**Radio-controlled slope mower**

**Who and why**
- Contractors and solar-park operators mow steep banks that are unsafe to walk on. They run and repair their own machines.
- Work lies between fences and panel rows, with no room to turn round. Torn turf starts erosion.

**Goals**
- Cut at least 500 mm wide, at heights from 50 to 80 mm or more, set by hand without tools
- Work on 30 degrees, along or across the slope
- Travel at 4 km/h; change direction of travel by 90 degrees within 2 s
- Run 3 hours without a stop for energy
- Stand still on 30 degrees if the radio or the power unit stops
- Blade stopped within 7 s; tip speed at most 96.5 m/s (ISO 5395)

**Limits**
- 1,150 x 1,150 mm in any wheel position; 700 mm high, to pass under panels
- 125 kg, for van ramps
- Wet grass, dust, sun, up to 35 °C
- 12 V auxiliary electrics, as in the operators' vans

**Loads**
- 900 N against a post, at any side
- 400 N of hand force on the cutting-height control, 300 N on the blade control

**Service**
- Wear parts in trade sizes, changed with hand tools in the yard
- Battery, drive parts and wheels reached without dismantling the machine

**Business**
- 150 a year
- Factory cost up to 6,000 euro, for a price near 12,000 euro

**Our works**
- A machine builder with welding, machining, sheet metal, plastics and assembly shops. Regular suppliers offer castings, forgings, mouldings, extrusions, gears, springs, rubber, printing, coating, hydraulics and electronics.

## Design

**A body that never turns round**

The slope sets the forces. The brief allows 125 kg, but my first sum of the pieces comes to about 143 kg, so I size drive and brake for that and carry the excess as a miss. On 30 degrees the weight pulls downhill with 143 x 9.81 x 0.5 = 701 N. In soft grass I allow a fifth of the wheel load for rolling. With a tyre radius of 165 mm the wheels together need 143 x 9.81 x (0.5 + 0.17) x 0.165, or about 155 N·m. Holding still takes 116 N·m.

Energy comes first. Three hours at 2.5 kW is 7.5 kWh, or about 50 kg of battery at 150 Wh/kg. Four litres of petrol weigh 3 kg. I take an upright-shaft four-stroke of 190 cm³, which gives 11.5 N·m at 3,060 rpm, 3.7 kW.

Skid steering is the cheapest way to turn, but on a 700 mm wheel square it drags the tyres sideways against 4 x 351 N x 0.8 x 0.35 m = 393 N·m, and that tears turf. Car-like steering needs turning room. So all four wheels steer together, without end, and the body keeps its heading. The mower reverses along a fence or slips sideways to the next strip.

The pivots stand on a square of 700. Each tyre's middle lies 17 mm beside its pivot, so the nearest tipping edge is 333 mm from the centre. On 30 degrees the mower tips only if its centre of gravity lies above 333 / tan 30 = 577 mm. The whole machine is 600 high and its heavy parts are low: even with the deck's 61 kg at 480 and all the rest at 600, the centre would lie at 549.

**Power down a leg that turns for ever**

A motor in each wheel would need slip rings or rotary oil joints, four times over. I send power down mechanically through hollow pivots. The engine drives a 6 cm³ variable pump by a V-belt. The pump feeds one 20 cm³ orbital motor on the frame, and one aramid-corded V-belt runs from there round four corner pulleys. Each pulley drives a shaft inside its pivot, a bevel pair, and a chain down to the axle. No wire or hose enters a leg.

The ratio is 150/100 x 33/22 x 50/11 = 10.23. At 80 bar the motor gives 20 N·m, so 20 x 10.23 x 0.83 = 170 N·m reaches the wheels, against 155. At 4 km/h the motor takes 658 rpm x 20 cm³ = 13.2 l/min. The pump, at 2,754 rpm, displaces 16.5, which leaves a fifth for leakage.

Two springs of 17 N/mm, pressed from 100 to 74 mm, hold the belt at about 440 N a run. I estimate that it carries 246 N·m at the wheels when dry and 161 when wet. That wet margin is thin.

The steering motor's worm holds the legs by itself. It gives 30 N·m at 26 rpm. Through 15 and 38 teeth that becomes 10 rpm and, after losses, 18 N·m a leg, while a tyre scrubbing on the spot needs about 351 N x 0.8 x 45 mm = 13 N·m.

Because the wheel stands almost under its pivot, the gear housing must pass over a 330 mm tyre; its floor is at 340. A portal plate carries the axle from there. Across the slope a lower wheel takes 240 N sideways and about 450 N down. At the chain tensioner's slot that makes 240 x 0.32 + 450 x 0.072 = 109 N·m. The 116 x 6 mm left beside the slot sees 157 MPa without help from the two ribs, so I use S355. Higher up, 240 x 0.43 + 450 x 0.017 = 111 N·m reaches the pivot's two taper roller bearings. Over the 38 mm between their pressure centres that is 2.9 kN each.

**A deck that carries its engine**

With the engine on the frame, a height change would move the blade against its drive. I let engine, pump, tanks and battery ride on the deck, which slides on four chromed bars. Both belts keep their planes. Only five lines cross the slide, with slack: two pressure hoses bent at radius 70, the brake line, the steering lead and the aerial lead.

The price is about 600 N to lift. Four springs round the bars carry some 330 N of it at the top step. The hand feels (600 - 330) x 110 / 240 = 124 N plus friction; I expect up to 170. A plunger drops into one of six holes, for 40 to 90 mm.

The blade is 560 long and its tip runs at 90 m/s. It hangs on a bought clutch with its own brake. A hand lever pulls the clutch in and only an electromagnet holds it there. The stop button and the receiver's relay cut the same circuit: the clutch opens, the pump springs to neutral, and the oil motor's holding brake closes.

**What 150 a year allows**

An injection tool for a cover 884 mm across might cost 100,000 euro, or 133 euro a machine over five years, before any plastic. Cover, intake hood and chain covers are therefore vacuum-formed ASA, which stands the sun; they need draft and open shapes. The fuel tank is rotation-moulded. The blower's scroll, with its grille, is sintered from PA12 without a tool.

The frame is welded from aluminium box tube. Its tubes weigh 2.7 kg, against 7.9 in steel of the same section. Each pivot housing is bored after welding to its arm, before the frame goes together. Deck and carrier are laser-cut, folded S235, since they meet stones and heat. Drive shafts are turned C45, wheel hubs and studs free-cutting steel, bearing housings aluminium. Wheels, gears, chains, belts, bearings, pump, oil motor and the 12 V 18 Ah battery are bought in trade sizes. A blade and chain rollers of our own would tie the operators to us for wear parts. So the blade is a bought mower blade with the clutch's hole pattern, and the steering chain runs round six bought idler sprockets, the same as in the legs.

**Putting it together and getting back in**

The legs are built on the bench. The frame is lowered over the finished deck, and the guide bars drop through their bushes into loose feet, which find their places before they are bolted. The legs rise into their bearings from below. Steering chain, pulleys and travel belt go on from above, and the cover last.

For service, four screws free the cover, and the travel belt, once slackened, lifts off without touching a leg. The two tall hoods unscrew to reach the pump belt and the battery, which slides out once a small stop is off. Each wheel has four bolts.

**Check against the brief**

- Cut width and heights: met, 560 mm, and 40 to 90 mm.
- Size: met, about 1,035 mm square with the tyres turned furthest out, and 600 high.
- Mass: missed, about 143 kg by estimate against 125. I know no cheap way to shed 18 kg, and the corner brakes named below add to it. Will the buyer take a heavier machine, with van ramps rated for its weighed mass?
- Working on 30 degrees: met by calculation when dry, for pull uphill (170 N·m at 80 bar and 210 at 100, against 155) and for tipping across. Wet, 161 against 155 N·m is to be tested with the corner brakes' weight aboard, as are the tyres' grip and the engine's oil supply at that tilt. Some 5 kg more would use up the wet margin, so stronger belt springs must be worked out together with those brakes.
- Speed: met on the level by calculation; with the blade cutting uphill, to be tested.
- Change of direction: met, 90 degrees in 1.5 s.
- Standing still: missed. The brake gives 20 x 10.23 = 205 N·m against 116, so it holds while the travel belt is whole and the tyres grip; wet grass is to be tested. If that one belt breaks, all wheels run free. This is the design's worst weakness. The manual has the belt inspected before each day's work and changed every season. That alone stops no runaway, so before release each corner pulley must get a spring-applied brake on the frame that also closes when the belt breaks. The model doesn't have these brakes yet. Without the belt each brake holds only its own wheel, and a lower wheel bears about 450 N. With 33/22 x 50/11 = 6.82 from pulley to wheel, each must hold at least 450 x tan 30 x 0.165 / 6.82 = 6.3 N·m; its place under the cover, what keeps it open while the belt is whole, and its weight are still to be worked out. The weight of the four eats into the thin wet margin.
- Tip speed: 90 m/s at 3,060 rpm. The governor must stay under 3,270 rpm without load, which is to be tested. Blade stop: to be tested.
- Three hours: to be tested. At 2.5 kW and about 0.4 kg/kWh the 3 kg of petrol last just 3 hours, with nothing to spare, and only from a brim-full tank. A larger one must be drawn.
- Heat at 35 °C: to be tested. I estimate 0.7 kW of oil loss on a steady climb and 15 W/K from the cooler, a rise of 47 K. That makes 82 °C, and the blower's air is already warmed under the cover, so a larger cooler or a duct from outside must be worked out.
- Post, 900 N: the bumper tube sees 900 x 314 / 4 = 71 N·m, 132 MPa, and the guide bars 225 N x 195 mm = 44 N·m each, 111 MPa, at the lowest step; a push at the bumper's end also twists the deck, and brings the worst bar to 366 N and 181 MPa. The tube's S235 yields at 235 and the bars' C45 at about 340, so both hold. The 2 mm walls behind the brackets are to be tested, and so is a post that meets a corner's hoop, or a tyre, which can reach out past the bumpers.
- Hand forces: met by calculation on the height lever. 400 N gives 124 MPa in the height lever's handle and about 170 MPa in its shaft, bending and twist together, with the deck on its stop; 300 N gives 107 MPa in the clutch lever, all in S355 that yields at about 345, but it also presses on the magnet's 4 mm tab. That sees about 170 MPa, and over 200 with the hand at the lever's end, too near the 235 of its S235. The tab must be thickened or ribbed, and then it is to be tested.
- 12 V electrics: met; battery, alternator, steering motor, servo, valve and magnet are all 12 V.
- Wet grass, dust and turf: not shown. Clippings on the blower's grille, and the scuffing under a tyre that turns on the spot, are to be tested.
- Yard service: partly met. Blade, belts, chains, idler sprockets, wheels and battery are trade sizes and come off with hand tools. But a new pump belt needs blade and clutch taken off, and the bevel gears need their housing warmed. Will the buyer accept pump belt and bevel gears as longer jobs?
- Cost: not costed. Bought parts and shop hours must be added up against the 6,000 euro before release. One steering motor, one oil motor, formed plastics, folded sheet and bought drive parts serve it. The four corner brakes work against it.

design.py (build123d, millimetres) builds the pieces and their assembly, and ends with product, the parts list, where each made piece names the folder of its shop programs. Its other words: bodies: what moves as one, the first standing still; joins: how the copies of a body hold; joints: a tree, each at 0 in the pose drawn; stops: copies that meet at the end of a range; loops: pins that close a linkage; couples: gears, screws, belts and cables; rolls: how it runs on the floor; springs: their two ends; cables: drawn only; order: each copy with the way it comes from, and how far; show: about six seconds of the product at work; along: threaded on before the wire is fixed; yearly: how many are made in a year; spec: the ratings, loads, sizes and flows of such a product; drives: what moves each axis; tools: tool points with their payload. Part 1 of 6:

FILE: design.py
"""Radio-controlled slope mower: four steered and driven portal legs round a height-adjustable rotary deck."""
import functools
import math
import re

from build123d import *


# ---------------------------------------------------------------- axes
HALF = 350  # the pivots stand on a square of 700
CORNER_R = HALF * math.sqrt(2)
CORNERS = ((-1, -1), (1, -1), (1, 1), (-1, 1))
STEER = -20  # all four legs, from the body's side
AXLE_Z, TYRE_W, TYRE_X = 165, 127, 17  # tyre 13 x 5.00-6; its middle lies beside the pivot
CROSS_Z = 369  # cross shaft of the angle gear
CUT_W, BLADE_Z = 560, 70  # blade at the fourth of six levels
LEVELS, OVERRUN = (-30, -20, -10, 0, 10, 20), 1.5  # cutting heights 40 to 90; the stops lie a little beyond them
STROKE = (LEVELS[0] - OVERRUN, LEVELS[-1] + OVERRUN)

# ---------------------------------------------------------------- cover
TIP_R, ARM_EDGE_Z, TIP_Z = 92, 438, 513  # the four arms
PLATEAU_Z, ARM_FALL = 542, (355, 570)  # the arms fall between these radii
HUMP_Z, HUMP_FLANK, HUMP_BACK = 590, (62, 165), (160, 240)  # rise from the diagonals, and from the middle
SKIRT_Z, LEDGE, LEDGE_Z = 365, 6, (410, 432)
COVER_REACH, COVER_STEP = 460, 20  # the sections of its top
ARCH_AT, ARCH_R = 700, (351, 323)  # cut-outs over the legs: centre on the diagonal, radius below and above
COVER_DRAFT, SHOULDER_R = 4, 18
COVER_T = 3.0  # wall as formed
INTAKE_D, INTAKE_RIM_D, INTAKE_TOP_Z = 240, 288, 600
INTAKE_T, INTAKE_BOLT_R = 2.6, 135
INTAKE_SLOTS, INTAKE_SLOT = 12, (45, 90, 12)  # cooling air: from radius, to radius, width
POST_R, POST_D, POST_THREAD, BUFFER_D, BUFFER_H = 335, 20, 20, 25, 20  # the cover's four mounts

# ---------------------------------------------------------------- frame
HOOP_D, HOOP_WALL, HOOP_R, HOOP_BEND_R, HOOP_Z = 25, 2, 85, 65, 424
FRAME_Z, FRAME_H, FRAME_WALL, TUBE_CORNER, VENT_D = 409, 40, 3, 1.5, 5  # the frame's tubes, from their underside
FRAME_TOP = FRAME_Z + FRAME_H
SIDE_AT, SIDE_W, ARM_W, ARM_FROM = 265, 30, 60, 316
SHELF_T, SHELF_RIM = 8, 20  # the shelves reach so far beyond their studs
HOUSING_D, HOUSING_Z = 78, (406, 452)  # pivot housing
PIVOT_BEARING_Z = (407, 451)  # the outer faces of two taper roller bearings 32908, back to back
GUIDE_X, GUIDE_Y, SLEEVE_D, SLEEVE_Z = 232.5, 140, 35, (270, 470)
GUIDE_D, CUP_D, CUP_Z, SOCKET = 16, 27, 404, 28  # guide bush and the spring's cup
BAR_D, GUIDE_HOLE = GUIDE_D - 0.1, 10  # the chromed bar runs with 0.1 of play; its foot finds its place on the deck before it is bolted
BAR_TOP = SLEEVE_Z[1] - STROKE[0]
FOOT_D, BAR_THREADS, SPRING_CAP_T = 30, (20, 17), 3
LIFT_SPRING = dict(wire=2.4, outer=25, active_coils=17, free_length=165)  # four carry half to all of the deck

# ---------------------------------------------------------------- steering chain and travel belt
PITCH, ROLLER_D, CHAIN_H, CHAIN_IN, CHAIN_OUT, TOOTH_W = 9.525, 6.35, 8.26, 5.72, 8.53, 5.3  # chain 06B-1
BELT_W, BELT_H, BELT_BACK, BELT_ANGLE = 13, 8, 3.3, 38  # belt section A
RIM_W, GROOVE_DEPTH = 19, 12  # of every pulley
CHAIN_Z, BELT_Z = 460, 480
LEG_TEETH, STEER_TEETH = 38, 15
CORNER_PULLEY_D, MOTOR_PULLEY_D = 150, 100  # pitch diameters
STUD_BORE, STUD_SEAT_D = 8.5, 11.97  # a 6201 slides on to the plated seat
IDLER_SPACER_BORE, IDLER_SPACER_D = 12.1, 18  # between the bearings of idler sprocket and belt idler
IDLER_D, IDLER_RIM_T, IDLER_HUB_D = 100, 3.5, 42  # they run on the belt's back
LONE_STUD, STEER_STUD, DRIVE_STUD = 226, (76, 150), (105, 135)  # idlers: one on each end, two beside each motor
STEER_MOTOR_Y, OIL_MOTOR_Y = -196, 177  # the oil motor lies across the engine from the pump, so that its hoses are long
STEER_SLOT, OIL_MOTOR_SLOT = (194, 209), (171, 201)  # the motors shift to take up 23 of chain and 48 of belt
STEER_BOLTS, OIL_MOTOR_BOLTS = ((0, -42), (36, 21), (-36, 21)), ((-40, 0), (40, 0))
OIL_FLANGE_T, OIL_PORTS, MOTOR_PILOT_HOLE = 14, ((46, 20, -28), (46, 20, -54)), 34
OIL_MOTOR_D, OIL_MOTOR_L, BRAKE_L, BRAKE_PORT = 60, 92, 26, (42, -14, -41)  # the holding brake sits on the motor's tail, and is fed through its housing
SLIDE_T, SLIDE_HALF, SLIDE_EAR, JACK_X, JACK_UP = 12, 50, (58, 70), 61, 10.5  # the oil motor's slide, and its jack screws over the shelf
SHOE, SHOE_Y, SHOE_RIB, SHOE_PLAY, MOTOR_SPACER_D = (104, 76, 4), -7, (70, 20), 0.6, 14  # it floats on a shoe each side of the shelf
BELT_SPRING, BELT_SPRING_L = dict(wire=3.2, outer=19, active_coils=16, free_length=100), 74  # set to this length, each of the two pushes 440 N
SPRING_PLUG, SPRING_PLUG_HEAD, SPRING_PLUG_THREAD = (12, 54), (18, 4), 14
AERIAL_AT, AERIAL_H = (-88, 236), 100  # upright under a hump of the plastic cover

# ---------------------------------------------------------------- leg: x runs along the axle, towards the tyre
PORTAL_X, LEG_HALF_W, LEG_TOP, LEG_DRAFT = -52, 88, 402, 3  # the chain cover at its rim
LEG_FOOT_X, LEG_KNEE_X, KNEE_R, LEG_EDGE_R = -78, -95, 35, 8
HEAD_END_X, HEAD_Z, THROAT_R = 25, 352, 25
LEG_T = 2.2  # wall as formed
LEG_SCREW_Z = (205, 325)
PORTAL_T, RIB_W, RIB_Z = 6, 18, (190, 380)  # portal plate and its two ribs
CHAIN_X, TOP_TEETH, AXLE_TEETH = -67, 11, 50
IDLER_TEETH, TENSIONER_Z, TENSIONER_Y = 15, 320, 30  # idler sprocket of the portal chain, and of the steering chain
TENSIONER_SLOT, TENSIONER_SLOT_W = (8, 52), 8.5  # takes up 2.3 pitches; the square neck of the bolt runs in it
MODULE, PINION_TEETH, GEAR_TEETH, FACE_W = 1.5, 22, 33, 8  # bevel pair
PINION_BACK, PINION_FRONT, GEAR_BACK, GEAR_FRONT = 39, 18.5, 28, 9.5  # from the apex to the bearings, and to the hubs' fronts
PINION_SHIM, GEAR_SHIM, PIVOT_SHIM = 2, 0.5, 1  # chosen at assembly: two set the mesh, and one the pivot's end play
BOX_W, BOX_H, BOX_END_X, CAVITY_D, BOX_SPIGOT_D, SPIGOT_H = 70, 58, 32, 52, 44, 3  # gear housing
BOX_TOP = CROSS_Z + BOX_H / 2
BOX_BOLTS, PIVOT_BOLTS = (42, 56), (34, 51)  # patterns on its ends and on its top
BOX_THREADS, END_THREAD = (14, 9.2, 11.5), 12.5  # depths: for plate, cap and pivot; in the shafts' ends
PINION_GROOVE, COUNTERSINK_D = (29.4, 1.3), 13.44  # DIN 472 and ISO 10642
CAP_T, CAP_BEARING_X, CAP_FLOAT, SEAL_X, TOP_HUB_X = 6, 21, 1.5, -47.5, -49.65  # the cap's bearing floats against a spring washer
PIVOT_D, PIVOT_BORE, PIVOT_FLANGE_D, PIVOT_FLANGE_T = 40, 20, 78, 6
PIVOT_NECK_D, PIVOT_TOP = 32, 491  # the neck's bearing lies above the taper bush
PULLEY_FLOOR, PULLEY_WEB_T, PULLEY_HUB_TOP, PULLEY_FLATS = 493, 4, 509, 10  # it is driven by a hexagon
TAPER_SCREWS, KEY_HOLE = ((0, -20.5), (0, 20.5)), 9  # the taper bush's screws are reached through the pulley
AXLE_D, AXLE_BEARING_X, AXLE_SPIGOT_D, AXLE_BOLT_R = 20, (-46, 8), 56, 36  # two 6204
AXLE_HEAD_D, AXLE_NECK, SPACER_D, SPACER_BORE, FLANGE_T = 28, 45.5, 25, 21, 10
HUB_X, DISC_X, DISC_T, HUB_PILOT_D, WHEEL_BOLT_R = (22, 50), 42, 3, 36, 34
RIM_D, RIM_BETWEEN, LUGS, LUG_H = 152, 89, 14, 12  # 6 inch rim; lugs on each side of the tread

# ---------------------------------------------------------------- deck
LOBE_HALF, WALL_LEAN, DECK_EDGE_Z = 163, 15, 60
HOOD_FOOT, HOOD_TOP_Z, END_FOOT, END_TOP_Z = 389, 306, 425, 230  # the tall hoods and the low end walls
BUMPER_D, BUMPER_WALL, BUMPER_L, BUMPER_Z, BUMPER_OUT = 20, 2.5, 372, 105, 51  # its axis lies so far beyond the wall's foot
GUSSET_X, GUSSET_T, GUSSET_UP = 157, 3, (25, 145)  # measured up the wall
GUSSET_BOLT_X, GUSSET_BOLT_UP = 134, (48, 125)
DECK_Z, DECK_T, DECK_R, WALL_T, WALL_LIP, CHEEK_BACK = 150, 2.5, 297, 2, 18, 251
CHAMBER_D, RING_SEAM, HOOD_SCREWS = 580, 0.4, ((272, 132), (338, 132))
SILENCER_AT, GUARD_R, GUARD_HALF = (-302, 236), 56, 122
SILENCER_D, TAIL_PIPE, GUARD_SPAN = 88, (-80, 20), (55, 250)  # y of the pipe, and its rise over the axis; angles of the guard's edges
CARRIER_Z, CARRIER_T, CARRIER_HALF, CARRIER_FOOT, CARRIER_Y = 212, 3, 115, 146, (-302, 160)
CARRIER_BOLT_X, CARRIER_BOLT_Y = 134, (-215, -40, 135)
ENGINE_BOLT_R, ENGINE_PILOT_D, CRANK_D, CRANK_Z = 101.5, 60, 25, (132, 196)  # three bolts on the 203 circle
CLUTCH_D, CLUTCH_FLANGE_Z, CLUTCH_WEB_Z, BLADE_BOLT_X = 130, (141.5, 144.5), 120, 36
TORQUE_PIN, TORQUE_PIN_L, TORQUE_HOLE = (0, 82), 10, 18  # a pin in a rubber bush keeps the clutch's housing from turning
BLADE_T, BLADE_W, BLADE_EDGE, BLADE_BEVEL, BLADE_WING = 5, 60, 110, 30, (185, 270, 24, 25)  # wing: from, to, width, angle
PUMP_Y, PUMP_H, PUMP_PILOT_D, PUMP_SHAFT_D, PUMP_BOLTS = -238, 95, 50, 15, ((-35, 35), (35, -35))
PUMP_BELT_Z, ENGINE_PULLEY_D, PUMP_PULLEY_D, PULLEY_SEAT_Z = 182, 90, 100, 172
FLOOR_T, FLOOR_PILOT_D, FLOOR_SCREWS, FLOOR_SINK_D = 5, 24, (54, 60), 11.2  # the blower's floor lies on top of the pump
FAN_D, FAN_EYE_D, FAN_H, FAN_BLADES, FAN_GAP = 100, 76, 20, 24, 3  # a blower wheel, so far from floor and roof
FAN_HUB, FAN_FLATS, FAN_TANG_H, FAN_STUD_L = (24, 8), 10, 3.5, 14  # two flats on the pump's shaft drive it
SCROLL_R, SCROLL_STEP, SCROLL_WALL, SCROLL_EARS, EAR_R, EAR_T = 57, 8, 2.5, (-52, -140, 135, 60), 6.5, 4  # its housing passes the wheel by 7 at least
GRILLE_SLOT, GRILLE_BAR, DUCT_RISE_X = 4, 1.5, (44, 80)  # no finger passes a slot of 4
COOLER, COOLER_X, COOLER_Y, COOLER_HEADERS, COOLER_RAIL = (45, 132, 70), 85, 4, (24, 16), 9  # its core stands across the blower's mouth; the wider header has both ports
COOLER_SCREWS, COOLER_PORT_Z = ((95, -26), (120, -26), (95, 34), (120, 34)), (-16, 60)  # the oil enters below and leaves above
JOCKEY, JOCKEY_ARM, JOCKEY_SWING, JOCKEY_EYE, JOCKEY_ANCHOR_X = (44, -124), 48, 15, (-24, 54), -100  # sprung idler on the slack run
JOCKEY_STUD_D, JOCKEY_SLOT_W = 20, 23
JOCKEY_PIN_D, JOCKEY_FOOT, JOCKEY_HUB, JOCKEY_END_PLAY = 16, (28, 3), (24, 28), 0.3  # the arm turns on two bushes
JOCKEY_SPRING, POST_NECK_D = dict(wire=2.5, outer=20, active_coils=22, free_length=88), 5  # pulls 90 to 185 N
LEVER_T, PIN_D, PIN_HOLE, PIN_L = 6, 8, 8.1, 8  # levers and links turn on shoulder screws, each under a washer
SWASH_Y, SERVO_Y, SWASH_Z, SWASH_X, SWASH_ARM, SWASH_SWING = -213, -268, 238, 58, 36, 15
SERVO_FACE_X, SERVO_SCREWS, SERVO_FOOT_BOLTS, BRACKET_T = 82, (44, 22), ((100, -275), (100, -225)), 4
OIL_TANK, OIL_TANK_D, OIL_TANK_WALL, OIL_TANK_H, OIL_BASE_T, OIL_LID_T = (-105, -238), 100, 3, 92, 20, 10
OIL_TANK_BOLTS, OIL_PORT_TURN, OIL_FILLER, OIL_RETURN = ((12, -32), (36, 4)), 90, (-27, -12), (2, 20)
SUMP_D, SUMP_Z, OIL_PORT_Z, OIL_TANK_THREAD = 50, 6, 12, 11
SUCTION_BORE, SUCTION_D, TAIL_OUT, TAIL_L = 10, 16, 14, 24  # the suction hose runs straight between two elbows, this far from the tank; reach of their tails
RETURN_D, NIPPLE_D, FILTER_ELBOW, FILTER_RISE, FILTER_TAIL_L = 15, 9, (0, -22, 15), 45, 20  # the two return hoses, DN8 to EN 854 2TE with a least radius of 50, and the filter's elbow
TANK_X, TANK_SIZE, TANK_R, TANK_WALL, TANK_NECK, TANK_OUTLET = 256, (206, 236, 96), 14, 3.5, (62, -58), (-25, 0)  # 4 litres
STRAP_X, STRAP_W, STRAP_T, STRAP_BOLT_Y = (186, 276), 24, 1.5, 136
PAD_L, PAD_T, PAD_FIT, BATTERY_PAD_X = 150, 5, 3.5, 45  # foam strips under the straps and the battery shelf, free and squeezed
BATTERY_AT, BATTERY = (-38, 251.5), (181, 167, 77)  # 12 V 18 Ah gel block on its side
BATTERY_SHELF_Y, SHELF_TONGUE = (169.5, 300.5), (330, 124)  # its legs end before the terminals; end and width of the tongue beyond them
SHELF_BOLTS, BATTERY_STOP, STOP_BOLTS = ((-106, -66), (-106, -20), (106, -66), (106, -20)), (80, 22.5, 26), ((-30, 97.5), (30, 97.5))
CASE_AT, CASE, CASE_LID_H, CASE_WALL = (-38, 228), (150, 110, 56), 12, 3  # control box
CASE_FEET, CASE_SCREWS = (166, 88), (136, 96)
BOARD, BOARD_T, BOARD_HOLES, BOARD_Z = (120, 96), 1.6, (110, 86), 9
RECEIVER_AT, RECEIVER_BOLT, FUSE_BOX_AT, FUSE_BOX_BOLT = (-45, 310), 46, (120, 205), 36
STOP_AT, KEY_AT, METER_AT, LAMPS_AT = (-118, 212), (-76, 212), (95, 222), ((35, 226), (10, 226), (-15, 226), (-40, 226))  # across and up the battery hood

# ---------------------------------------------------------------- hand levers
FORK_X, FORK_Z, FORK_D, FORK_HALF, FORK_THREAD, LUG_Y = 185, 340, 20, 259.2, 19, 261  # lift shaft
LIFT_ARM, LIFT_ARM_Y, LIFT_EYE = 110, 146, (76, 240)  # arms, and the eyes on the carrier
LIFT_RISE = 5  # the arms lie level in the middle of the stroke
HEIGHT_LEVER_Y, INDEX_R, INDEX_DROP, INDEX_D, INDEX_HOLE = 60, 115, 13, 6, 6.6  # the plunger lies so many degrees under the shaft
INDEX_GAP = 1.5  # from the height lever to its plate
LEVER_ELBOW, LEVER_CRANK, LEVER_HANDLE, HANDLE_W, GRIP_L = 135, 28, 150, 22, 80
CLUTCH_PIVOT, CLUTCH_PLATE_Y, CLUTCH_LEAN, CLUTCH_SWING = (330, 246), -146, 38, 24
CLUTCH_CABLE_R, CLUTCH_SENSOR_R, CLUTCH_STOP_R, CLUTCH_LEVER_L, CLUTCH_HUB_R = 46, 28, 36, 184, 13
MAGNET_AT, MAGNET_D, MAGNET_L, ARMATURE_L, MAGNET_TAB_W = (72, -11, 26), 32, 30, 10, 36  # the pole face: along, across and over the lever
ARMATURE_TAB_R = 12  # inside radius of the lever's tab, whichever way the plate was rolled
CLUTCH_BOLTS, CLUTCH_ARM_R, CLUTCH_CABLE_Z = ((307, -129), (360, -129)), 100, 161
ADJUSTER_L, ADJUSTER_OUT, ADJUSTER_HOLE, ADJUSTER_UP = 25, 10, 8.4, 22  # of the clutch cable
CABLE_LUG_X, CABLE_HOLE_Z, CABLE_HOLE = 60, 170, 14  # its lower seat stands under the carrier, and it bends up through the wall


def sin(degrees):
    return math.sin(math.radians(degrees))


def cos(degrees):
    return math.cos(math.radians(degrees))


def tan(degrees):
    return math.tan(math.radians(degrees))


def polar(r, degrees):
    return r * cos(degrees), r * sin(degrees)


def corners(width, depth):
    return [(x * width / 2, y * depth / 2) for x, y in CORNERS]


# ================================================================ features that many pieces share
ON_BASE = (Align.CENTER, Align.CENTER, Align.MIN)
UNDER = (Align.CENTER, Align.CENTER, Align.MAX)
ALONG_X, ALONG_Y, FLIP = Rot(0, 90, 0), Rot(-90, 0, 0), Rot(180, 0, 0)  # lay a piece's z along +x, +y or -z
UPRIGHT = Rot(90, 0, 0)  # stands a flat piece in the xz plane; its thickness runs to -y
COARSE = {3: 0.5, 4: 0.7, 5: 0.8, 6: 1, 8: 1.25, 10: 1.5, 12: 1.75, 16: 2}
CLEAR = {3: 3.4, 4: 4.5, 5: 5.5, 6: 6.6, 8: 9, 10: 11}
KEYS = {12: (4, 4, 2.5, 1.8), 14: (5, 5, 3, 2.3), 15: (5, 5, 3, 2.3), 16: (5, 5, 3, 2.3), 20: (6, 6, 3.5, 2.8), 25: (8, 7, 4, 3.3)}  # DIN 6885 by shaft
SLIP = 0.03  # play of a hub on its shaft, and of a spigot in its seat
TIGHT, TIGHT_IN_STEEL, SLIDING = 0.02, 0.01, 0.02  # interference of a bearing's ring in aluminium or on the pivot, and on a small shaft; play of a ring that slides


def half_section(*points, edge=0.5):
    """The section of a turned piece from (diameter, z) points, anticlockwise. Square outside corners are broken by edge, or by a point's third value."""
    outline = []
    for before, here, after in zip(points[-1:] + points[:-1], points, points[1:] + points[:1]):
        a, p, b = (Vector(q[0] / 2, 0, q[1]) for q in (before, here, after))
        come, go, size = (p - a).normalized(), (b - p).normalized(), here[2] if len(here) > 2 else edge
        outline += [p - come * size, p + go * size] if size and p.X and come.cross(go).Y < -0.999 else [p]
    return Face(Wire.make_polygon(outline))


def bore(at, way, d, depth, mode=Mode.SUBTRACT):
    """A round hole with a flat floor; with Mode.ADD, a round boss."""
    add(Solid.make_cylinder(d / 2, depth, Plane(at, z_dir=way)), mode=mode)


def boss(at, way, d, height):
    bore(at, way, d, height, Mode.ADD)


def tapped(at, way, d, depth):
    """A blind thread, with the tap drill's hole and point beyond it."""
    core, end = d - COARSE[d], depth + 2.5 * COARSE[d]
    hole = half_section((0, 0), (d, 0), (d, depth), (core, depth), (core, end), (0, end + core / 2 / tan(70)), edge=0)
    add(Plane(at, z_dir=way) * Solid.revolve(hole, 360, Axis.Z), mode=Mode.SUBTRACT)


def holes(points, d, plane=Plane.XY):
    """Through holes in a plate."""
    add([Solid.make_cylinder(d / 2, 30, Plane(plane.from_local_coords((*p, -15)), z_dir=plane.z_dir)) for p in points], mode=Mode.SUBTRACT)


def key_seat(shaft, z, length):
    """A keyway in a shaft, on its +x side."""
    width, _, depth, _ = KEYS[shaft]
    with BuildSketch(Plane((shaft / 2 - depth, 0, z), x_dir=(0, 0, 1), z_dir=(1, 0, 0))) as seat:
        SlotOverall(length, width)
    extrude(seat.sketch, shaft, mode=Mode.SUBTRACT)


def hub_keyway(shaft):
    width, _, _, depth = KEYS[shaft]
    add(Solid.make_box(shaft / 2 + depth, width, 2000, Plane((0, -width / 2, -1000))), mode=Mode.SUBTRACT)


def key_place(shaft, z):
    return Location(Plane((shaft / 2 - KEYS[shaft][2], 0, z), x_dir=(0, 0, 1), z_dir=(1, 0, 0)))


def fold(plane, a, b, t, angle, radius=None):
    """Bends the sheet that lies on plane along its edge a to b (the sheet is on the left; a positive angle folds up).
    Gives the flange's plane: its origin is the middle of the bend's end, x runs towards a, and y away from the bend."""
    a, b, up = plane.from_local_coords(a), plane.from_local_coords(b), plane.z_dir
    radius, way = radius or t, (a - b).normalized()
    hinge = Axis((a + b) / 2 + up * (t + radius if angle > 0 else -radius), way if angle > 0 else -way)
    add(Solid.revolve(Face(Wire.make_polygon([a, b, b + up * t, a + up * t])), abs(angle), hinge))
    turn = Axis((0, 0, 0), hinge.direction)
    return Plane(hinge.position + ((a + b) / 2 - hinge.position).rotate(turn, abs(angle)), x_dir=way, z_dir=up.rotate(turn, abs(angle)))


def flange(plane, width, length, t, corner=0):
    """A plain flange on the plane that fold gives."""
    with BuildSketch(plane) as face:
        Rectangle(width, length, align=(Align.CENTER, Align.MIN))
        if corner:
            fillet(face.vertices().group_by(Axis.Y)[-1], corner)
    extrude(face.sketch, t, dir=plane.z_dir)


def runs(wheels):
    """A belt's way, anticlockwise round (x, y, radius) wheels; a negative radius lies outside the loop.
    For each wheel: its centre, the angle at which the belt meets it, the wrap, and the length of the run that follows."""
    heading, length = [], []
    for (x0, y0, r0), (x1, y1, r1) in zip(wheels, wheels[1:] + wheels[:1]):
        apart = math.hypot(x1 - x0, y1 - y0)
        heading.append(math.degrees(math.atan2(y1 - y0, x1 - x0) - math.asin((r1 - r0) / apart)))
        length.append(math.sqrt(apart ** 2 - (r1 - r0) ** 2))
    turn = [math.copysign(1, r) for _, _, r in wheels]
    return [(Vector(x, y), abs(r), heading[k - 1] - 90 * turn[k], (heading[k] - heading[k - 1]) * turn[k] % 360 * turn[k], length[k]) for k, (x, y, r) in enumerate(wheels)]


def rim_line(wheels):
    """The closed line of runs and arcs round the wheels."""
    way, edges = runs(wheels), []
    for (centre, r, start, wrap, _), (next_centre, next_r, next_start, _, _) in zip(way, way[1:] + way[:1]):
        arc = [centre + Vector(*polar(r, start + wrap * f)) for f in (0, 0.5, 1)]
        edges += [Edge.make_three_point_arc(*arc), Edge.make_line(arc[2], next_centre + Vector(*polar(next_r, next_start)))]
    return Wire(edges)


def web(*wheels):
    """The outline of a lever or bracket, drawn round the circles at its corners."""
    return Face(rim_line(list(wheels)))


def chain_pins(wheels):
    """Where a chain's pins lie, and for each wheel the angle of the first pin on it."""
    way = runs(wheels)
    step = [2 * math.degrees(math.asin(PITCH / 2 / r)) for _, r, *_ in way]
    wrapped, free = sum(abs(w[3]) / s for w, s in zip(way, step)), sum(w[4] for w in way)
    pitch = free / (2 * round((wrapped + free / PITCH) / 2) - wrapped)
    pins, phases, ahead = [], [], 0
    for (centre, r, start, wrap, length), s in zip(way, step):
        s = math.copysign(s, wrap)
        phases.append(start + ahead * s)
        while ahead < wrap / s:
            pins.append(centre + Vector(*polar(r, start + ahead * s)))
            ahead += 1
        ahead -= wrap / s
        while ahead < length / pitch - 1e-6:
            pins.append(centre + Vector(*polar(r, start + wrap)) + Vector(*polar(ahead * pitch, start + wrap + math.copysign(90, wrap))))
            ahead += 1
        ahead -= length / pitch
    return pins, phases


def pitch_r(teeth):
    return PITCH / 2 / sin(180 / teeth)


# ================================================================ ways of the chains and belts
STUDS = [(-STEER_STUD[0], -STEER_STUD[1]), (STEER_STUD[0], -STEER_STUD[1]), (LONE_STUD, 0), DRIVE_STUD, (-DRIVE_STUD[0], DRIVE_STUD[1]), (-LONE_STUD, 0)]
PIVOTS = [(x * HALF, y * HALF) for x, y in CORNERS]


def round_frame(corner_r, idler_r, front=(), back=()):
    corner, idler = [(*p, corner_r) for p in PIVOTS], [(*p, -idler_r) for p in STUDS]
    return [corner[0], idler[0], *front, idler[1], corner[1], idler[2], corner[2], idler[3], *back, idler[4], corner[3], idler[5]]


STEERING_WAY = round_frame(pitch_r(LEG_TEETH), pitch_r(IDLER_TEETH), front=[(0, STEER_MOTOR_Y, pitch_r(STEER_TEETH))])
TRAVEL_WAY = round_frame(CORNER_PULLEY_D / 2, IDLER_D / 2 + BELT_BACK, back=[(0, OIL_MOTOR_Y, MOTOR_PULLEY_D / 2)])
PORTAL_WAY = [(0, 0, pitch_r(TOP_TEETH)), (CROSS_Z - AXLE_Z, 0, pitch_r(AXLE_TEETH)), (CROSS_Z - TENSIONER_Z, TENSIONER_Y, -pitch_r(IDLER_TEETH))]
PUMP_WAY = [(0, 0, ENGINE_PULLEY_D / 2), (0, PUMP_Y, PUMP_PULLEY_D / 2), (*JOCKEY, -IDLER_D / 2 - BELT_BACK)]
STEERING_PINS, STEERING_PHASES = chain_pins(STEERING_WAY)
PORTAL_PINS, (CROSS_PHASE, AXLE_PHASE, TENSIONER_PHASE) = chain_pins(PORTAL_WAY)
BEVEL_RATIO = GEAR_TEETH / PINION_TEETH


# ================================================================ standard parts
# Every screw that has no lock nut carries a locking patch to DIN 267-27
STANDARD = {
    "Cap screw": "ISO4762 M5x14", "Pivot screw": "ISO10642 M6x16", "Portal screw": "ISO10642 M6x16", "Axle housing screw": "ISO10642 M6x16",
    "Pinion screw": "ISO7380 M5x12", "Sprocket screw": "ISO7380 M5x12", "Pulley screw": "ISO7380 M5x12",
    "Chain cover screw": "ISO7380 M5x10", "Wheel bolt": "ISO4017 M10x16", "Axle washer": "ISO7089 M16", "Axle nut": "ISO10511 M16",
    "Idler bolt": "ISO4017 M8x55", "Jack screw": "ISO4017 M6x100", "Steering motor washer": "ISO7089 M8",
    "Link washer": "ISO7089 M8", "Link nut": "ISO4035 M6", "Servo link washer": "ISO7089 M8", "Servo link nut": "ISO4035 M6", "Clutch pivot washer": "ISO7089 M8",
    "Oil motor bolt": "ISO4017 M8x45", "Steering motor bolt": "ISO4017 M8x20", "Motor pulley screw": "ISO4762 M6x16", "Motor sprocket screw": "ISO7380 M6x12",
    "Cover screw": "ISO7380 M6x12", "Intake screw": "ISO7380 M5x16", "Intake nut": "ISO10511 M5",
    "Bumper bolt": "ISO4017 M6x16", "Bumper nut": "ISO10511 M6", "Guide bolt": "ISO4017 M8x90", "Guide washer": "ISO7089 M8", "Spring screw": "ISO7380 M8x16",
    "Carrier bolt": "ISO4017 M8x20", "Carrier nut": "ISO10511 M8", "Engine bolt": "ISO4017 M8x20", "Pump bolt": "ISO4017 M8x20",
    "Torque pin washer": "ISO7089 M8", "Adjuster nut": "ISO4035 M8x1", "Crank bolt": "ISO4762 M10x35", "Blade bolt": "ISO4017 M10x20", "Fan nut": "ISO10511 M6",
    "Pump pulley screw": "ISO7380 M6x12", "Cooler screw": "ISO7380 M5x12", "Magnet screw": "ISO7380 M5x10", "Armature screw": "ISO7380 M5x12", "Lever stop": "ISO4762 M6x6",
    "Jockey bolt": "ISO4017 M8x55", "Jockey pivot screw": "ISO4017 M8x50", "Jockey pivot nut": "ISO10511 M8", "Anchor nut": "ISO10511 M6",
    "Blower floor screw": "ISO10642 M5x12", "Blower screw": "ISO7380 M4x10",
    "Servo screw": "ISO7380 M4x10", "Servo bracket screw": "ISO4762 M4x8", "Arm screw": "ISO7380 M4x10", "Oil tank screw": "ISO4762 M6x12", "Hood screw": "ISO7380 M6x10",
    "Strap bolt": "ISO4017 M6x16", "Strap nut": "ISO10511 M6", "Shelf bolt": "ISO4017 M6x12",
    "Clutch bracket bolt": "ISO4017 M6x16", "Clutch bracket nut": "ISO10511 M6", "Clutch pivot nut": "ISO10511 M6", "Plunger nut": "ISO4035 M12x1.5",
    "Shelf stud": "STUD M4x12", "Stud nut": "ISO10511 M4", "Lid screw": "ISO4762 M4x20", "Board screw": "ISO7380 M3x6", "Fuse box screw": "ISO7380 M5x16", "Fuse box nut": "ISO10511 M5",
}
HEADS = {"ISO4762": {4: (7, 4, 3), 5: (8.5, 5, 4), 6: (10, 6, 5), 10: (16, 10, 8)}, "ISO7380": {3: (5.7, 1.65, 2), 4: (7.6, 2.2, 2.5), 5: (9.5, 2.75, 3), 6: (10.5, 3.3, 4), 8: (14, 4.4, 5)}}  # across, high, key
HEXAGONS = {4: (7, 2.8, 3.2), 5: (8, 3.5, 4.7), 6: (10, 4, 5.2), 8: (13, 5.3, 6.8), 10: (16, 6.4, 8.4), 12: (18, 7.5, 10.8), 16: (24, 10, 14.8)}  # flats, head, nut
WASHERS = {8: (8.4, 16, 1.6), 12: (13, 24, 2.5), 16: (17, 30, 3)}
LARGE_WASHERS = {4: (4.3, 12, 1), 5: (5.3, 15, 1.2), 6: (6.4, 18, 1.6), 8: (8.4, 24, 2)}  # ISO 7093
BEARINGS = {"6001": (12, 28, 8), "6002": (15, 32, 9), "6201": (12, 32, 10), "6202": (15, 35, 11), "6204": (20, 47, 14), "6901": (12, 24, 6), "32908": (40, 62, 15)}


def hexagon(flats, z, height, mode=Mode.ADD, turn=0):
    with BuildSketch(Plane.XY.offset(z)) as outline:
        RegularPolygon(flats / 2, 6, major_radius=False, rotation=turn)
    extrude(outline.sketch, height, mode=mode)


@functools.cache
def make_standard(name):
    """A screw, stud, nut or washer by its standard's name."""
    kind, d, length = re.match(r"(\w+) M(\d+)x?([\d.]*)", STANDARD[name]).groups()
    d, length = int(d), float(length or 0)
    shank = ((0, -length), (d - 1, -length), (d, 0.5 - length))
    with BuildPart() as part:
        if kind in HEADS:
            across, high, key = HEADS[kind][d]
            crown = ((across, high - 0.5), (across - 1, high)) if kind == "ISO4762" else ((across, 0.15 * high), (0.8 * across, 0.65 * high), (1.3 * key, high))
            revolve(half_section(*shank, (d, 0), (across, 0), *crown, (0, high), edge=0), Axis.Z)
            hexagon(key, 0.45 * high, high, Mode.SUBTRACT)
        elif kind == "ISO10642":
            revolve(half_section(*shank, (d, -0.62 * d), (2.24 * d, 0), (0, 0), edge=0), Axis.Z)
            hexagon(d - 2, -2.5, 3, Mode.SUBTRACT)
        elif kind == "ISO4017":
            revolve(half_section(*shank, (d, 0), (0, 0), edge=0), Axis.Z)
            hexagon(HEXAGONS[d][0], 0, HEXAGONS[d][1])
        elif kind == "STUD":
            revolve(half_section((0, 0), (d, 0, 0), (d, length), (0, length)), Axis.Z)
        elif kind == "ISO7089":
            add(make_ring(*WASHERS[d]))
        else:
            flats, _, high = HEXAGONS[d]
            hexagon(flats, 0, high if kind == "ISO10511" else d / 2)
            if kind == "ISO10511":
                top = 5 if d == 4 else high + 0.3 * d
                revolve(half_section((0, high), (0.94 * flats, high), (0.8 * flats, top), (0, top), edge=0), Axis.Z)
            bore((0, 0, 0), (0, 0, 1), d, 2 * d)
    return part.part


@functools.cache
def make_ring(inside, outside, height):
    with BuildPart() as ring:
        Cylinder(outside / 2, height, align=ON_BASE)
        Hole(inside / 2)
    return ring.part


def make_large_washer(d):
    return make_ring(*LARGE_WASHERS[d])


@functools.cache
def make_flange_nut():
    """M8, DIN 6923."""
    with BuildPart() as nut:
        revolve(half_section((0, 0), (17.9, 0), (17.9, 1.2), (13, 2.3), (0, 2.3), edge=0), Axis.Z)
        hexagon(13, 0, 8)
        Hole(4)
    return nut.part


@functools.cache
def make_weld_nut():
    """M6, DIN 929."""
    with BuildPart() as nut:
        hexagon(11, 0, 5)
        Hole(3)
    return nut.part


def raceway(d, width):
    """Where the balls dip into the inner ring's land, from below."""
    return [(d - dip, width * at) for dip, at in ((0, 0.3), (1.2, 0.42), (1.2, 0.58), (0, 0.7))]


@functools.cache
def make_inner_ring(number):
    d, outside, width = BEARINGS[number]
    land = d + 0.32 * (outside - d)
    with BuildPart() as ring:
        revolve(half_section((d, 0, 0.3), (land, 0), *raceway(land, width), (land, width), (d, width, 0.3), edge=0), Axis.Z)
    return ring.part


@functools.cache
def make_outer_ring(number):
    """With the balls and both seals."""
    d, outside, width = BEARINGS[number]
    lip, land = d + 0.32 * (outside - d) + 0.1, outside - 0.32 * (outside - d)
    with BuildPart() as ring:
        revolve(half_section((lip, 0.3), (land, 0.3), (land, 0), (outside, 0, 0.3), (outside, width, 0.3), (land, width), (land, width - 0.3), (lip, width - 0.3),
                             *raceway(lip, width)[::-1], edge=0), Axis.Z)
    return ring.part


@functools.cache
def make_taper_cone():
    """Inner ring of a 32908 with its rollers and sealing ring; its back lies on z = 0."""
    d, _, width = BEARINGS["32908"]
    with BuildPart() as cone:
        revolve(half_section((d, 0, 0.5), (60.5, 0), (60.5, 2.9), (58.45, 2.9), (53.4, width - 0.5), (46, width - 0.5), (46, width), (d, width, 0.5), edge=0), Axis.Z)
    return cone.part


@functools.cache
def make_taper_cup():
    _, outside, width = BEARINGS["32908"]
    with BuildPart() as cup:
        revolve(half_section((58.5, 3), (outside, 3, 0.3), (outside, width, 0.5), (53.3, width), edge=0), Axis.Z)
    return cup.part


@functools.cache
def make_spring_washer():
    """Bowed, for the outer ring of a 6002; it stands on z = 0."""
    high, t = CAP_FLOAT + 0.2, 0.4
    with BuildPart() as washer:
        with BuildSketch(Plane.XZ):
            with BuildLine():
                for z in (0, t):
                    ThreePointArc((-15.8, z), (0, z + high - t), (15.8, z))
                for x in (-15.8, 15.8):
                    Line((x, 0), (x, t))
            make_face()
        extrude(amount=20, both=True)
        add(Pos(0, 0, -1) * make_ring(27, 31.5, 5), mode=Mode.INTERSECT)
    return washer.part


@functools.cache
def make_carriage_bolt():
    """M8 x 30, DIN 603."""
    with BuildPart() as bolt:
        revolve(half_section((0, -30), (7, -30), (8, -29.5), (8, 0), (20, 0), (20, 0.6), (15, 2.9), (8, 4.1), (0, 4.5), edge=0), Axis.Z)
        Box(8.1, 8.1, 5, align=UNDER)
    return bolt.part


@functools.cache
def make_key(shaft, length):
    width, height, _, _ = KEYS[shaft]
    with BuildPart() as key:
        with BuildSketch():
            SlotOverall(length, width)
        extrude(amount=height)
    return key.part


@functools.cache
def make_circlip(groove, band, t, gap):
    """Sprung into its groove; a negative band lies in a bore."""
    with BuildPart() as clip:
        with BuildSketch():
            Circle(groove / 2 + max(band, 0))
            Circle(groove / 2 + min(band, 0), mode=Mode.SUBTRACT)
            Rectangle(gap, groove, align=(Align.CENTER, Align.MAX), mode=Mode.SUBTRACT)
        extrude(amount=t)
    return clip.part


@functools.cache
def make_shaft_seal():
    """15 x 26 x 7 with the oversize of its rubber case, the open side towards +z."""
    with BuildPart() as seal:
        revolve(half_section((16.5, 0), (26.2, 0), (26.2, 7), (23.5, 7), (23.5, 2), (19.5, 2), (19.5, 6), (16.5, 6), (15, 4.8), (15, 4), (16.5, 2), edge=0), Axis.Z)
    return seal.part


@functools.cache
def make_flanged_bush(d, flange_d, length):
    """Wrapped, and 0.04 larger than its seat."""
    with BuildPart() as bush:
        revolve(half_section((d + 0.06, 1 - length), (d + 2.04, 1 - length, 0.3), (d + 2.04, 0), (flange_d, 0), (flange_d, 1), (d + 0.06, 1), edge=0), Axis.Z)
    return bush.part


@functools.cache
def make_cable_adjuster():
    """A hollow screw M8 x 1 that seats the clutch cable's sheath."""
    with BuildPart() as adjuster:
        hexagon(11, 0, 5)
        boss((0, 0, 0), (0, 0, -1), 8, ADJUSTER_L)
        Hole(2.6)
    return adjuster.part


@functools.cache
def make_foam_strip():
    """Stuck under z = 0."""
    with BuildPart() as strip:
        Box(STRAP_W, PAD_L, PAD_T, align=UNDER)
    return strip.part


@functools.cache
def make_shoulder_screw(d, length):
    thread, reach, head, high, key = {8: (6, 11, 13, 5.5, 4), 12: (10, 16, 18, 8, 6)}[d]
    with BuildPart() as screw:
        revolve(half_section((0, -reach), (thread, -reach, 0.5), (thread, 0), (d, 0), (d, length), (head, length), (head, length + high, 0.5), (0, length + high), edge=0), Axis.Z)
        hexagon(key, length + high / 2, high, Mode.SUBTRACT)
    return screw.part


def toothed_rim(teeth, inside):
    """The teeth of a sprocket 06B-1, with a gap on +x."""
    r, seat, spread = pitch_r(teeth), 0.52 * ROLLER_D, 70 - 45 / teeth
    root, tip = Vector(r - seat * cos(spread), seat * sin(spread)), Vector(*polar(r + 2.2, 180 / teeth * 0.9))
    with BuildSketch(Plane.XY.offset(-TOOTH_W / 2)) as rim:
        with BuildLine():
            for k in range(teeth):
                points = [p.rotate(Axis.Z, 360 / teeth * k) for p in (Vector(root.X, -root.Y), Vector(r - seat, 0), root, tip)]
                ThreePointArc(*points[:3])
                Polyline(*points[2:], *(Vector(p.X, -p.Y).rotate(Axis.Z, 360 / teeth * (k + 1)) for p in (tip, root)))
        make_face()
        Circle(inside / 2, mode=Mode.SUBTRACT)
    extrude(rim.sketch, TOOTH_W)


@functools.cache
def make_sprocket(teeth, shaft, hub, length, nose=0):
    """With its hub towards +z. Without a keyway for its shaft, it is bored for a taper bush 1210."""
    half, end = TOOTH_W / 2, length - TOOTH_W / 2
    inside = ((shaft, end, 0.3), (shaft, -half, 0.3)) if shaft in KEYS else ((47.5, end), (44, -half))
    shoulder = ((hub, end - 2), (nose, end - 2), (nose, end)) if nose else ((hub, end),)
    with BuildPart() as sprocket:
        toothed_rim(teeth, hub - 2)
        revolve(half_section((hub, -half), *shoulder, *inside, edge=0), Axis.Z)
        if shaft in KEYS:
            hub_keyway(shaft)
    return sprocket.part


@functools.cache
def make_idler_sprocket():
    """With the outer ring, balls and seals of its bearing."""
    _, outside, width = BEARINGS["6201"]
    with BuildPart() as sprocket:
        toothed_rim(IDLER_TEETH, outside - 2)
        add(Pos(0, 0, -width / 2) * make_outer_ring("6201"))
    return sprocket.part


@functools.cache
def make_taper_bush():
    """1210, slit, with its two screws drawn home."""
    half = TOOTH_W / 2
    with BuildPart() as bush:
        revolve(half_section((PIVOT_NECK_D, -half, 0.5), (44, -half), (47.5, 25 - half), (PIVOT_NECK_D, 25 - half), edge=0), Axis.Z)
        Box(60, 1.5, 60, align=(Align.MIN, Align.CENTER, Align.CENTER), mode=Mode.SUBTRACT)
        for x, y in TAPER_SCREWS:
            bore((x, y, 25 - half), (0, 0, -1), 4.5, 5)
    return bush.part


def make_chain(pins):
    with BuildPart() as inner:
        with BuildSketch(Plane.XY.offset(CHAIN_IN / 2), Plane.XY.offset(-CHAIN_OUT / 2)):
            SlotCenterToCenter(PITCH, CHAIN_H)
        extrude(amount=(CHAIN_OUT - CHAIN_IN) / 2)
        with GridLocations(PITCH, 0, 2, 1):
            Cylinder(ROLLER_D / 2, CHAIN_IN)
        with GridLocations(PITCH, 0, 2, 1):
            Hole(1.75)
    with BuildPart() as outer:
        with BuildSketch(Plane.XY.offset(CHAIN_OUT / 2 + 0.05), Plane.XY.offset(-CHAIN_OUT / 2 - 1.1)):
            SlotCenterToCenter(PITCH, CHAIN_H)
        extrude(amount=1.05)
        with GridLocations(PITCH, 0, 2, 1):
            Cylinder(1.64, 13)
    links = (inner.part.solid(), outer.part.solid())
    return Part([links[k % 2].moved(Location((p + q) / 2, (0, 0, math.degrees(math.atan2(q.Y - p.Y, q.X - p.X))))) for k, (p, q) in enumerate(zip(pins, pins[1:] + pins[:1]))])


@functools.cache
def make_portal_chain():
    return make_chain(PORTAL_PINS)


def make_belt(wheels):
    line, narrow = rim_line(wheels), BELT_W / 2 - BELT_H * tan(BELT_ANGLE / 2)
    centre, r, start, _, _ = runs(wheels)[0]
    with BuildPart() as belt:
        with BuildSketch(Plane(centre + Vector(*polar(r, start)), x_dir=polar(1, start), z_dir=polar(1, start + 90))):
            Polygon((BELT_BACK, -BELT_W / 2), (BELT_BACK, BELT_W / 2), (BELT_BACK - BELT_H, narrow), (BELT_BACK - BELT_H, -narrow), align=None)
        sweep(path=line)
    return belt.part


@functools.cache
def make_bevel_gear(teeth, mate, shaft, front, back, hub, nose):
    """Straight teeth; the apex is the origin, and the body lies towards +z. The keyway lies under a tooth, on +x."""
    cone = math.degrees(math.atan2(teeth, mate))
    reach, virtual = MODULE * math.hypot(teeth, mate) / 2, MODULE * teeth / 2 / cos(cone)
    along, out, toe = Vector(sin(cone), 0, cos(cone)), Vector(cos(cone), 0, -sin(cone)), 1 - FACE_W / reach

    def flank(height, side):
        r, base = virtual + height, virtual * cos(20)
        pressure = math.acos(min(base / r, 1))
        gap = (math.pi * MODULE / 4 + 0.06) / virtual + math.tan(pressure) - pressure - tan(20) + math.radians(20)
        return (along * reach + out * height).rotate(Axis.Z, side * math.degrees(gap) / cos(cone))

    def blank(height, scale):
        p = (along * reach + out * height) * scale
        return 2 * p.X, p.Z

    heel, dish, gaps = blank(-2 * MODULE, 1), blank(-1.4 * MODULE, toe), []
    for scale in (toe - 0.08, 1.08):
        left, right = ([flank(MODULE * h, side) * scale for h in (-1.25, -0.7, 0.1, 1.2)] for side in (-1, 1))
        gaps.append(Wire([Edge.make_line(left[0], left[1]), Edge.make_three_point_arc(*left[1:]), Edge.make_line(left[3], right[3]),
                          Edge.make_three_point_arc(*right[:0:-1]), Edge.make_line(right[1], right[0]), Edge.make_line(right[0], left[0])]))
    with BuildPart() as gear:
        revolve(half_section((shaft, front, 0.3), (nose, front), (nose, dish[1]), dish, blank(MODULE, toe), blank(MODULE, 1), heel, (hub, heel[1]),
                             (hub, back), (shaft, back, 0.3), edge=0), Axis.Z)
        with PolarLocations(0, teeth, start_angle=180 / teeth):
            add(Solid.make_loft(gaps, ruled=True), mode=Mode.SUBTRACT)
        hub_keyway(shaft)
    return gear.part


@functools.cache
def make_tyre():
    """13 x 5.00-6 with V lugs, about z."""
    crown, half, bead = AXLE_Z - LUG_H, TYRE_W / 2, RIM_BETWEEN / 2
    with BuildPart() as lug:
        with BuildSketch(Plane.YZ):
            with BuildLine():
                ThreePointArc((AXLE_Z - 11, -48), (AXLE_Z, 0), (AXLE_Z - 11, 48))
                Polyline((AXLE_Z - 11, 48), (140, half), (128, half), (112, half - 7), (126, half - 8), (crown - 13, 37), (crown - 4, 0), (crown - 9, -30), (AXLE_Z - 11, -48))
            make_face()
        revolve(axis=Axis.Z)
        with BuildSketch(Plane.ZY.offset(-90)):
            with BuildLine():
                Line((-5, 6), (-9, 18))
                ThreePointArc((-9, 18), (28, 50), (70, 67))
                Line((70, 67), (70, 51))
                ThreePointArc((70, 51), (31, 36), (-5, 6))
            make_face()
        extrude(amount=90, dir=(1, 0, 0), mode=Mode.INTERSECT)
    with BuildPart() as tyre:
        with BuildSketch(Plane.XZ):
            with BuildLine():
                ThreePointArc((crown - 9, -42), (crown, 0), (crown - 9, 42))
                for side in (-1, 1):
                    ThreePointArc((crown - 9, side * 42), (118, side * (half - 3)), (RIM_D / 2 + 12, side * bead))
                    Polyline(*((r, side * z) for r, z in ((RIM_D / 2 + 12, bead), (RIM_D / 2, bead), (RIM_D / 2, bead - 8), (RIM_D / 2 + 15, bead - 8), (108, half - 11), (124, half - 11), (crown - 16, 36), (crown - 8, 0))))
            make_face()
        revolve(axis=Axis.Z)
        left = [lug.part.rotate(Axis.Z, k * 360 / LUGS).mirror(Plane.XY) for k in range(LUGS)]
        add(left + [one.rotate(Axis.Z, 180 / LUGS).mirror(Plane.XY) for one in left])
    return tyre.part


@functools.cache
def make_rim():
    """Pressed steel, 6 x 3.5, with four bolt holes and the valve."""
    seat, half, disc = RIM_D, RIM_BETWEEN / 2, DISC_X - TYRE_X
    side = ((seat + 26, half + 4), (seat + 24, half), (seat, half), (seat, half - 14), (seat - 18, half - 22))
    back = ((seat - 23, half - 20.5), (seat - 5, half - 12.5), (seat - 5, half + 2.5), (seat + 20, half + 2.5), (seat + 22, half + 5))
    with BuildPart() as rim:
        revolve(half_section(*((d, -z) for d, z in side), *side[::-1], *back[::-1], *((d, -z) for d, z in back), edge=0), Axis.Z)
        revolve(half_section((HUB_PILOT_D + 0.2, disc), (96, disc), (seat - 21, 4), (seat - 21, 4 + DISC_T), (98, disc + DISC_T), (HUB_PILOT_D + 0.2, disc + DISC_T), edge=0), Axis.Z)
        holes([polar(WHEEL_BOLT_R, a) for a in range(45, 360, 90)], CLEAR[10], Plane.XY.offset(disc))
        boss((seat / 2 - 6, 0, half - 17), (-0.5, 0, 1), 7, 26)
    return rim.part


# ================================================================ cover
def ease(value, start, end):
    """Runs smoothly from 0 at start to 1 at end."""
    t = min(max((value - start) / (end - start), 0), 1)
    return t * t * (3 - 2 * t)


def cover_height(x, y):
    """The cover's top: a plateau that falls along the four arms, and a hump between each two."""
    r, flanks = math.hypot(x, y), math.prod(ease(abs(x + side * y) / math.sqrt(2), *HUMP_FLANK) for side in (-1, 1))
    return PLATEAU_Z - (PLATEAU_Z - TIP_Z) * ease(r, *ARM_FALL) + (HUMP_Z - PLATEAU_Z) * flanks * ease(r, *HUMP_BACK)


def cover_top(wall):
    """That top as a face, lofted through sections across the machine and set in by wall."""
    def under(x, y):
        return x, y, cover_height(x, y) - wall * math.hypot(1, *(cover_height(x + u, y + v) - cover_height(x - u, y - v) for u, v in ((0.5, 0), (0, 0.5))))

    stations = range(-COVER_REACH, COVER_REACH + 1, COVER_STEP)
    return Shell.make_loft([Wire([Edge.make_spline([under(x, y) for y in stations], parameters=list(stations))]) for x in stations]).face()


def cover_outline(tip):
    """Seen from above: a round tip over each pivot, and a hollow side between each two."""
    with BuildSketch() as outline:
        with BuildLine():
            for a in range(0, 360, 90):
                CenterArc(polar(2 * HALF, a), CORNER_R - tip, a + 225, -90)
                CenterArc(polar(CORNER_R, a + 45), tip, a - 45, 180)
        make_face()
    return outline.sketch

def cover_body(wall=0.0):
    """The cover above its skirts as a solid, or with a wall the room inside it."""
    top, foot = cover_top(wall), Pos(0, 0, ARM_EDGE_Z) * cover_outline(TIP_R - wall / cos(COVER_DRAFT))
    with BuildPart() as body:
        extrude(foot, HUMP_Z + 20 - ARM_EDGE_Z, taper=COVER_DRAFT)
        split(bisect_by=top, keep=Keep.BOTTOM if top.normal_at().Z > 0 else Keep.TOP)
        fillet(body.faces().filter_by(GeomType.BSPLINE).sort_by(SortBy.AREA)[-1].edges(), SHOULDER_R - wall)
    return body.part


def skirt_lines():
    """Its outside and inside, from the arms' edge down over the ledge, about the centre of a hollow side."""
    (low, high), lean = LEDGE_Z, tan(COVER_DRAFT)
    lines = []
    for wall in (0, COVER_T):
        def at(z, out, drop=0):
            return Vector(CORNER_R - TIP_R + (z - drop - ARM_EDGE_Z) * lean - out + wall / cos(COVER_DRAFT), 0, z - drop)
        drop = wall * tan(math.degrees(math.atan2(LEDGE, high - low)) / 2)
        lines.append([at(ARM_EDGE_Z, 0), at(high, 0, drop), at(low, LEDGE, drop), at(SKIRT_Z, LEDGE)])
    return lines


def make_cover():
    """A four-armed shell, with a skirt under each hollow side."""
    outer_line, inner_line = skirt_lines()
    with BuildPart() as skirt:
        add(Pos(2 * HALF, 0) * Solid.revolve(Rot(0, 0, 140) * Face(Wire.make_polygon(outer_line + inner_line[::-1])), 80, Axis.Z))
        with Locations(*[(*polar(ARCH_AT, a), SKIRT_Z - 1) for a in (-45, 45)]):
            Cone(*ARCH_R, ARM_EDGE_Z - SKIRT_Z + 2, align=ON_BASE, mode=Mode.SUBTRACT)
    (outer_foot, *outside), (inner_foot, *inside) = (cover_body(wall).faces().sort_by(Axis.Z) for wall in (0, COVER_T))
    with BuildPart() as cover:
        add(Solid(Shell([*outside, *inside, Face(outer_foot.outer_wire(), [inner_foot.outer_wire()])])))
        with PolarLocations(0, 4):
            add(skirt.part)
        holes([(0, 0)], INTAKE_D, Plane.XY.offset(PLATEAU_Z))
        for r, d in ((INTAKE_BOLT_R, CLEAR[5]), (POST_R, CLEAR[6])):
            holes([polar(r, a) for a in range(45, 360, 90)], d, Plane.XY.offset(PLATEAU_Z))
    return cover.part


def intake_body(wall=0.0, rim=INTAKE_RIM_D):
    """The intake hood as a solid on its flange, or with a wall the room inside it."""
    high, foot = INTAKE_TOP_Z - PLATEAU_Z - wall, INTAKE_T - wall
    r = INTAKE_D / 2 + 4 - wall
    with BuildPart() as body:
        with BuildSketch(Plane.XZ) as side:
            Polygon((0, -5), (rim / 2, -5), (rim / 2, foot), (r, foot), (r - (high - foot) * tan(14), high), (0, high), align=None)
            fillet([v for v in side.vertices() if v.X > 1 and v.Y > high - 1], 16 - wall)
            fillet([v for v in side.vertices() if abs(v.X - r) < 0.01], 4 + wall)
        revolve(axis=Axis.Z)
    return body.part


def make_intake_hood():
    start, end, width = INTAKE_SLOT
    with BuildPart() as hood:
        add(intake_body())
        add(intake_body(INTAKE_T, INTAKE_RIM_D + 10), mode=Mode.SUBTRACT)
        with BuildSketch(Plane.XY.offset(INTAKE_TOP_Z - PLATEAU_Z - 10)):
            with PolarLocations((start + end) / 2, INTAKE_SLOTS):
                SlotOverall(end - start, width)
        extrude(amount=20, mode=Mode.SUBTRACT)
        holes([polar(INTAKE_BOLT_R, a) for a in range(45, 360, 90)], CLEAR[5])
    return hood.part


# ================================================================ leg
def v_rim(pitch_d, z):
    """The outside of a pulley for section A, from below."""
    top, half = pitch_d + 2 * BELT_BACK, BELT_W / 2
    floor, narrow = top - 2 * GROOVE_DEPTH, half - GROOVE_DEPTH * tan(BELT_ANGLE / 2)
    return (top, z - RIM_W / 2), (top, z - half), (floor, z - narrow), (floor, z + narrow), (top, z + half), (top, z + RIM_W / 2)


LOWER_BEARING_Z, UPPER_BEARING_Z = CROSS_Z + PINION_BACK, PIVOT_TOP - BEARINGS["6901"][2]
PINION_KEY_L, TOP_KEY_L = 16, 18
PINION_KEY_Z, PIVOT_CLIP_Z = CROSS_Z + PINION_FRONT + 9.8, PIVOT_BEARING_Z[1] + PIVOT_SHIM
SPROCKET_FACE_X, PORTAL_BACK_X = CHAIN_X - TOOTH_W / 2, PORTAL_X - PORTAL_T
MAIN_BEARING_X = -GEAR_BACK - BEARINGS["6202"][2]
TOP_KEY_X, GEAR_KEY_X, AXLE_KEY_X, HUB_KEY_X = SPROCKET_FACE_X + 10.3, -18.5, SPROCKET_FACE_X + 12, HUB_X[0] + 12
AXLE_END_X = HUB_X[1] + 25
MAIN_SEAT_D, AXLE_SEAT_D = (BEARINGS[size][1] - TIGHT for size in ("6202", "6204"))
UPPER_SEAT_D, LOWER_SEAT_D, CAP_SEAT_D = (BEARINGS[size][1] + SLIDING for size in ("6901", "6001", "6002"))
PIVOT_JOURNAL_D, CROSS_JOURNAL_D = BEARINGS["32908"][0] + TIGHT, BEARINGS["6202"][0] + TIGHT_IN_STEEL
TENSIONER_FACE_X = CHAIN_X + BEARINGS["6201"][2] / 2
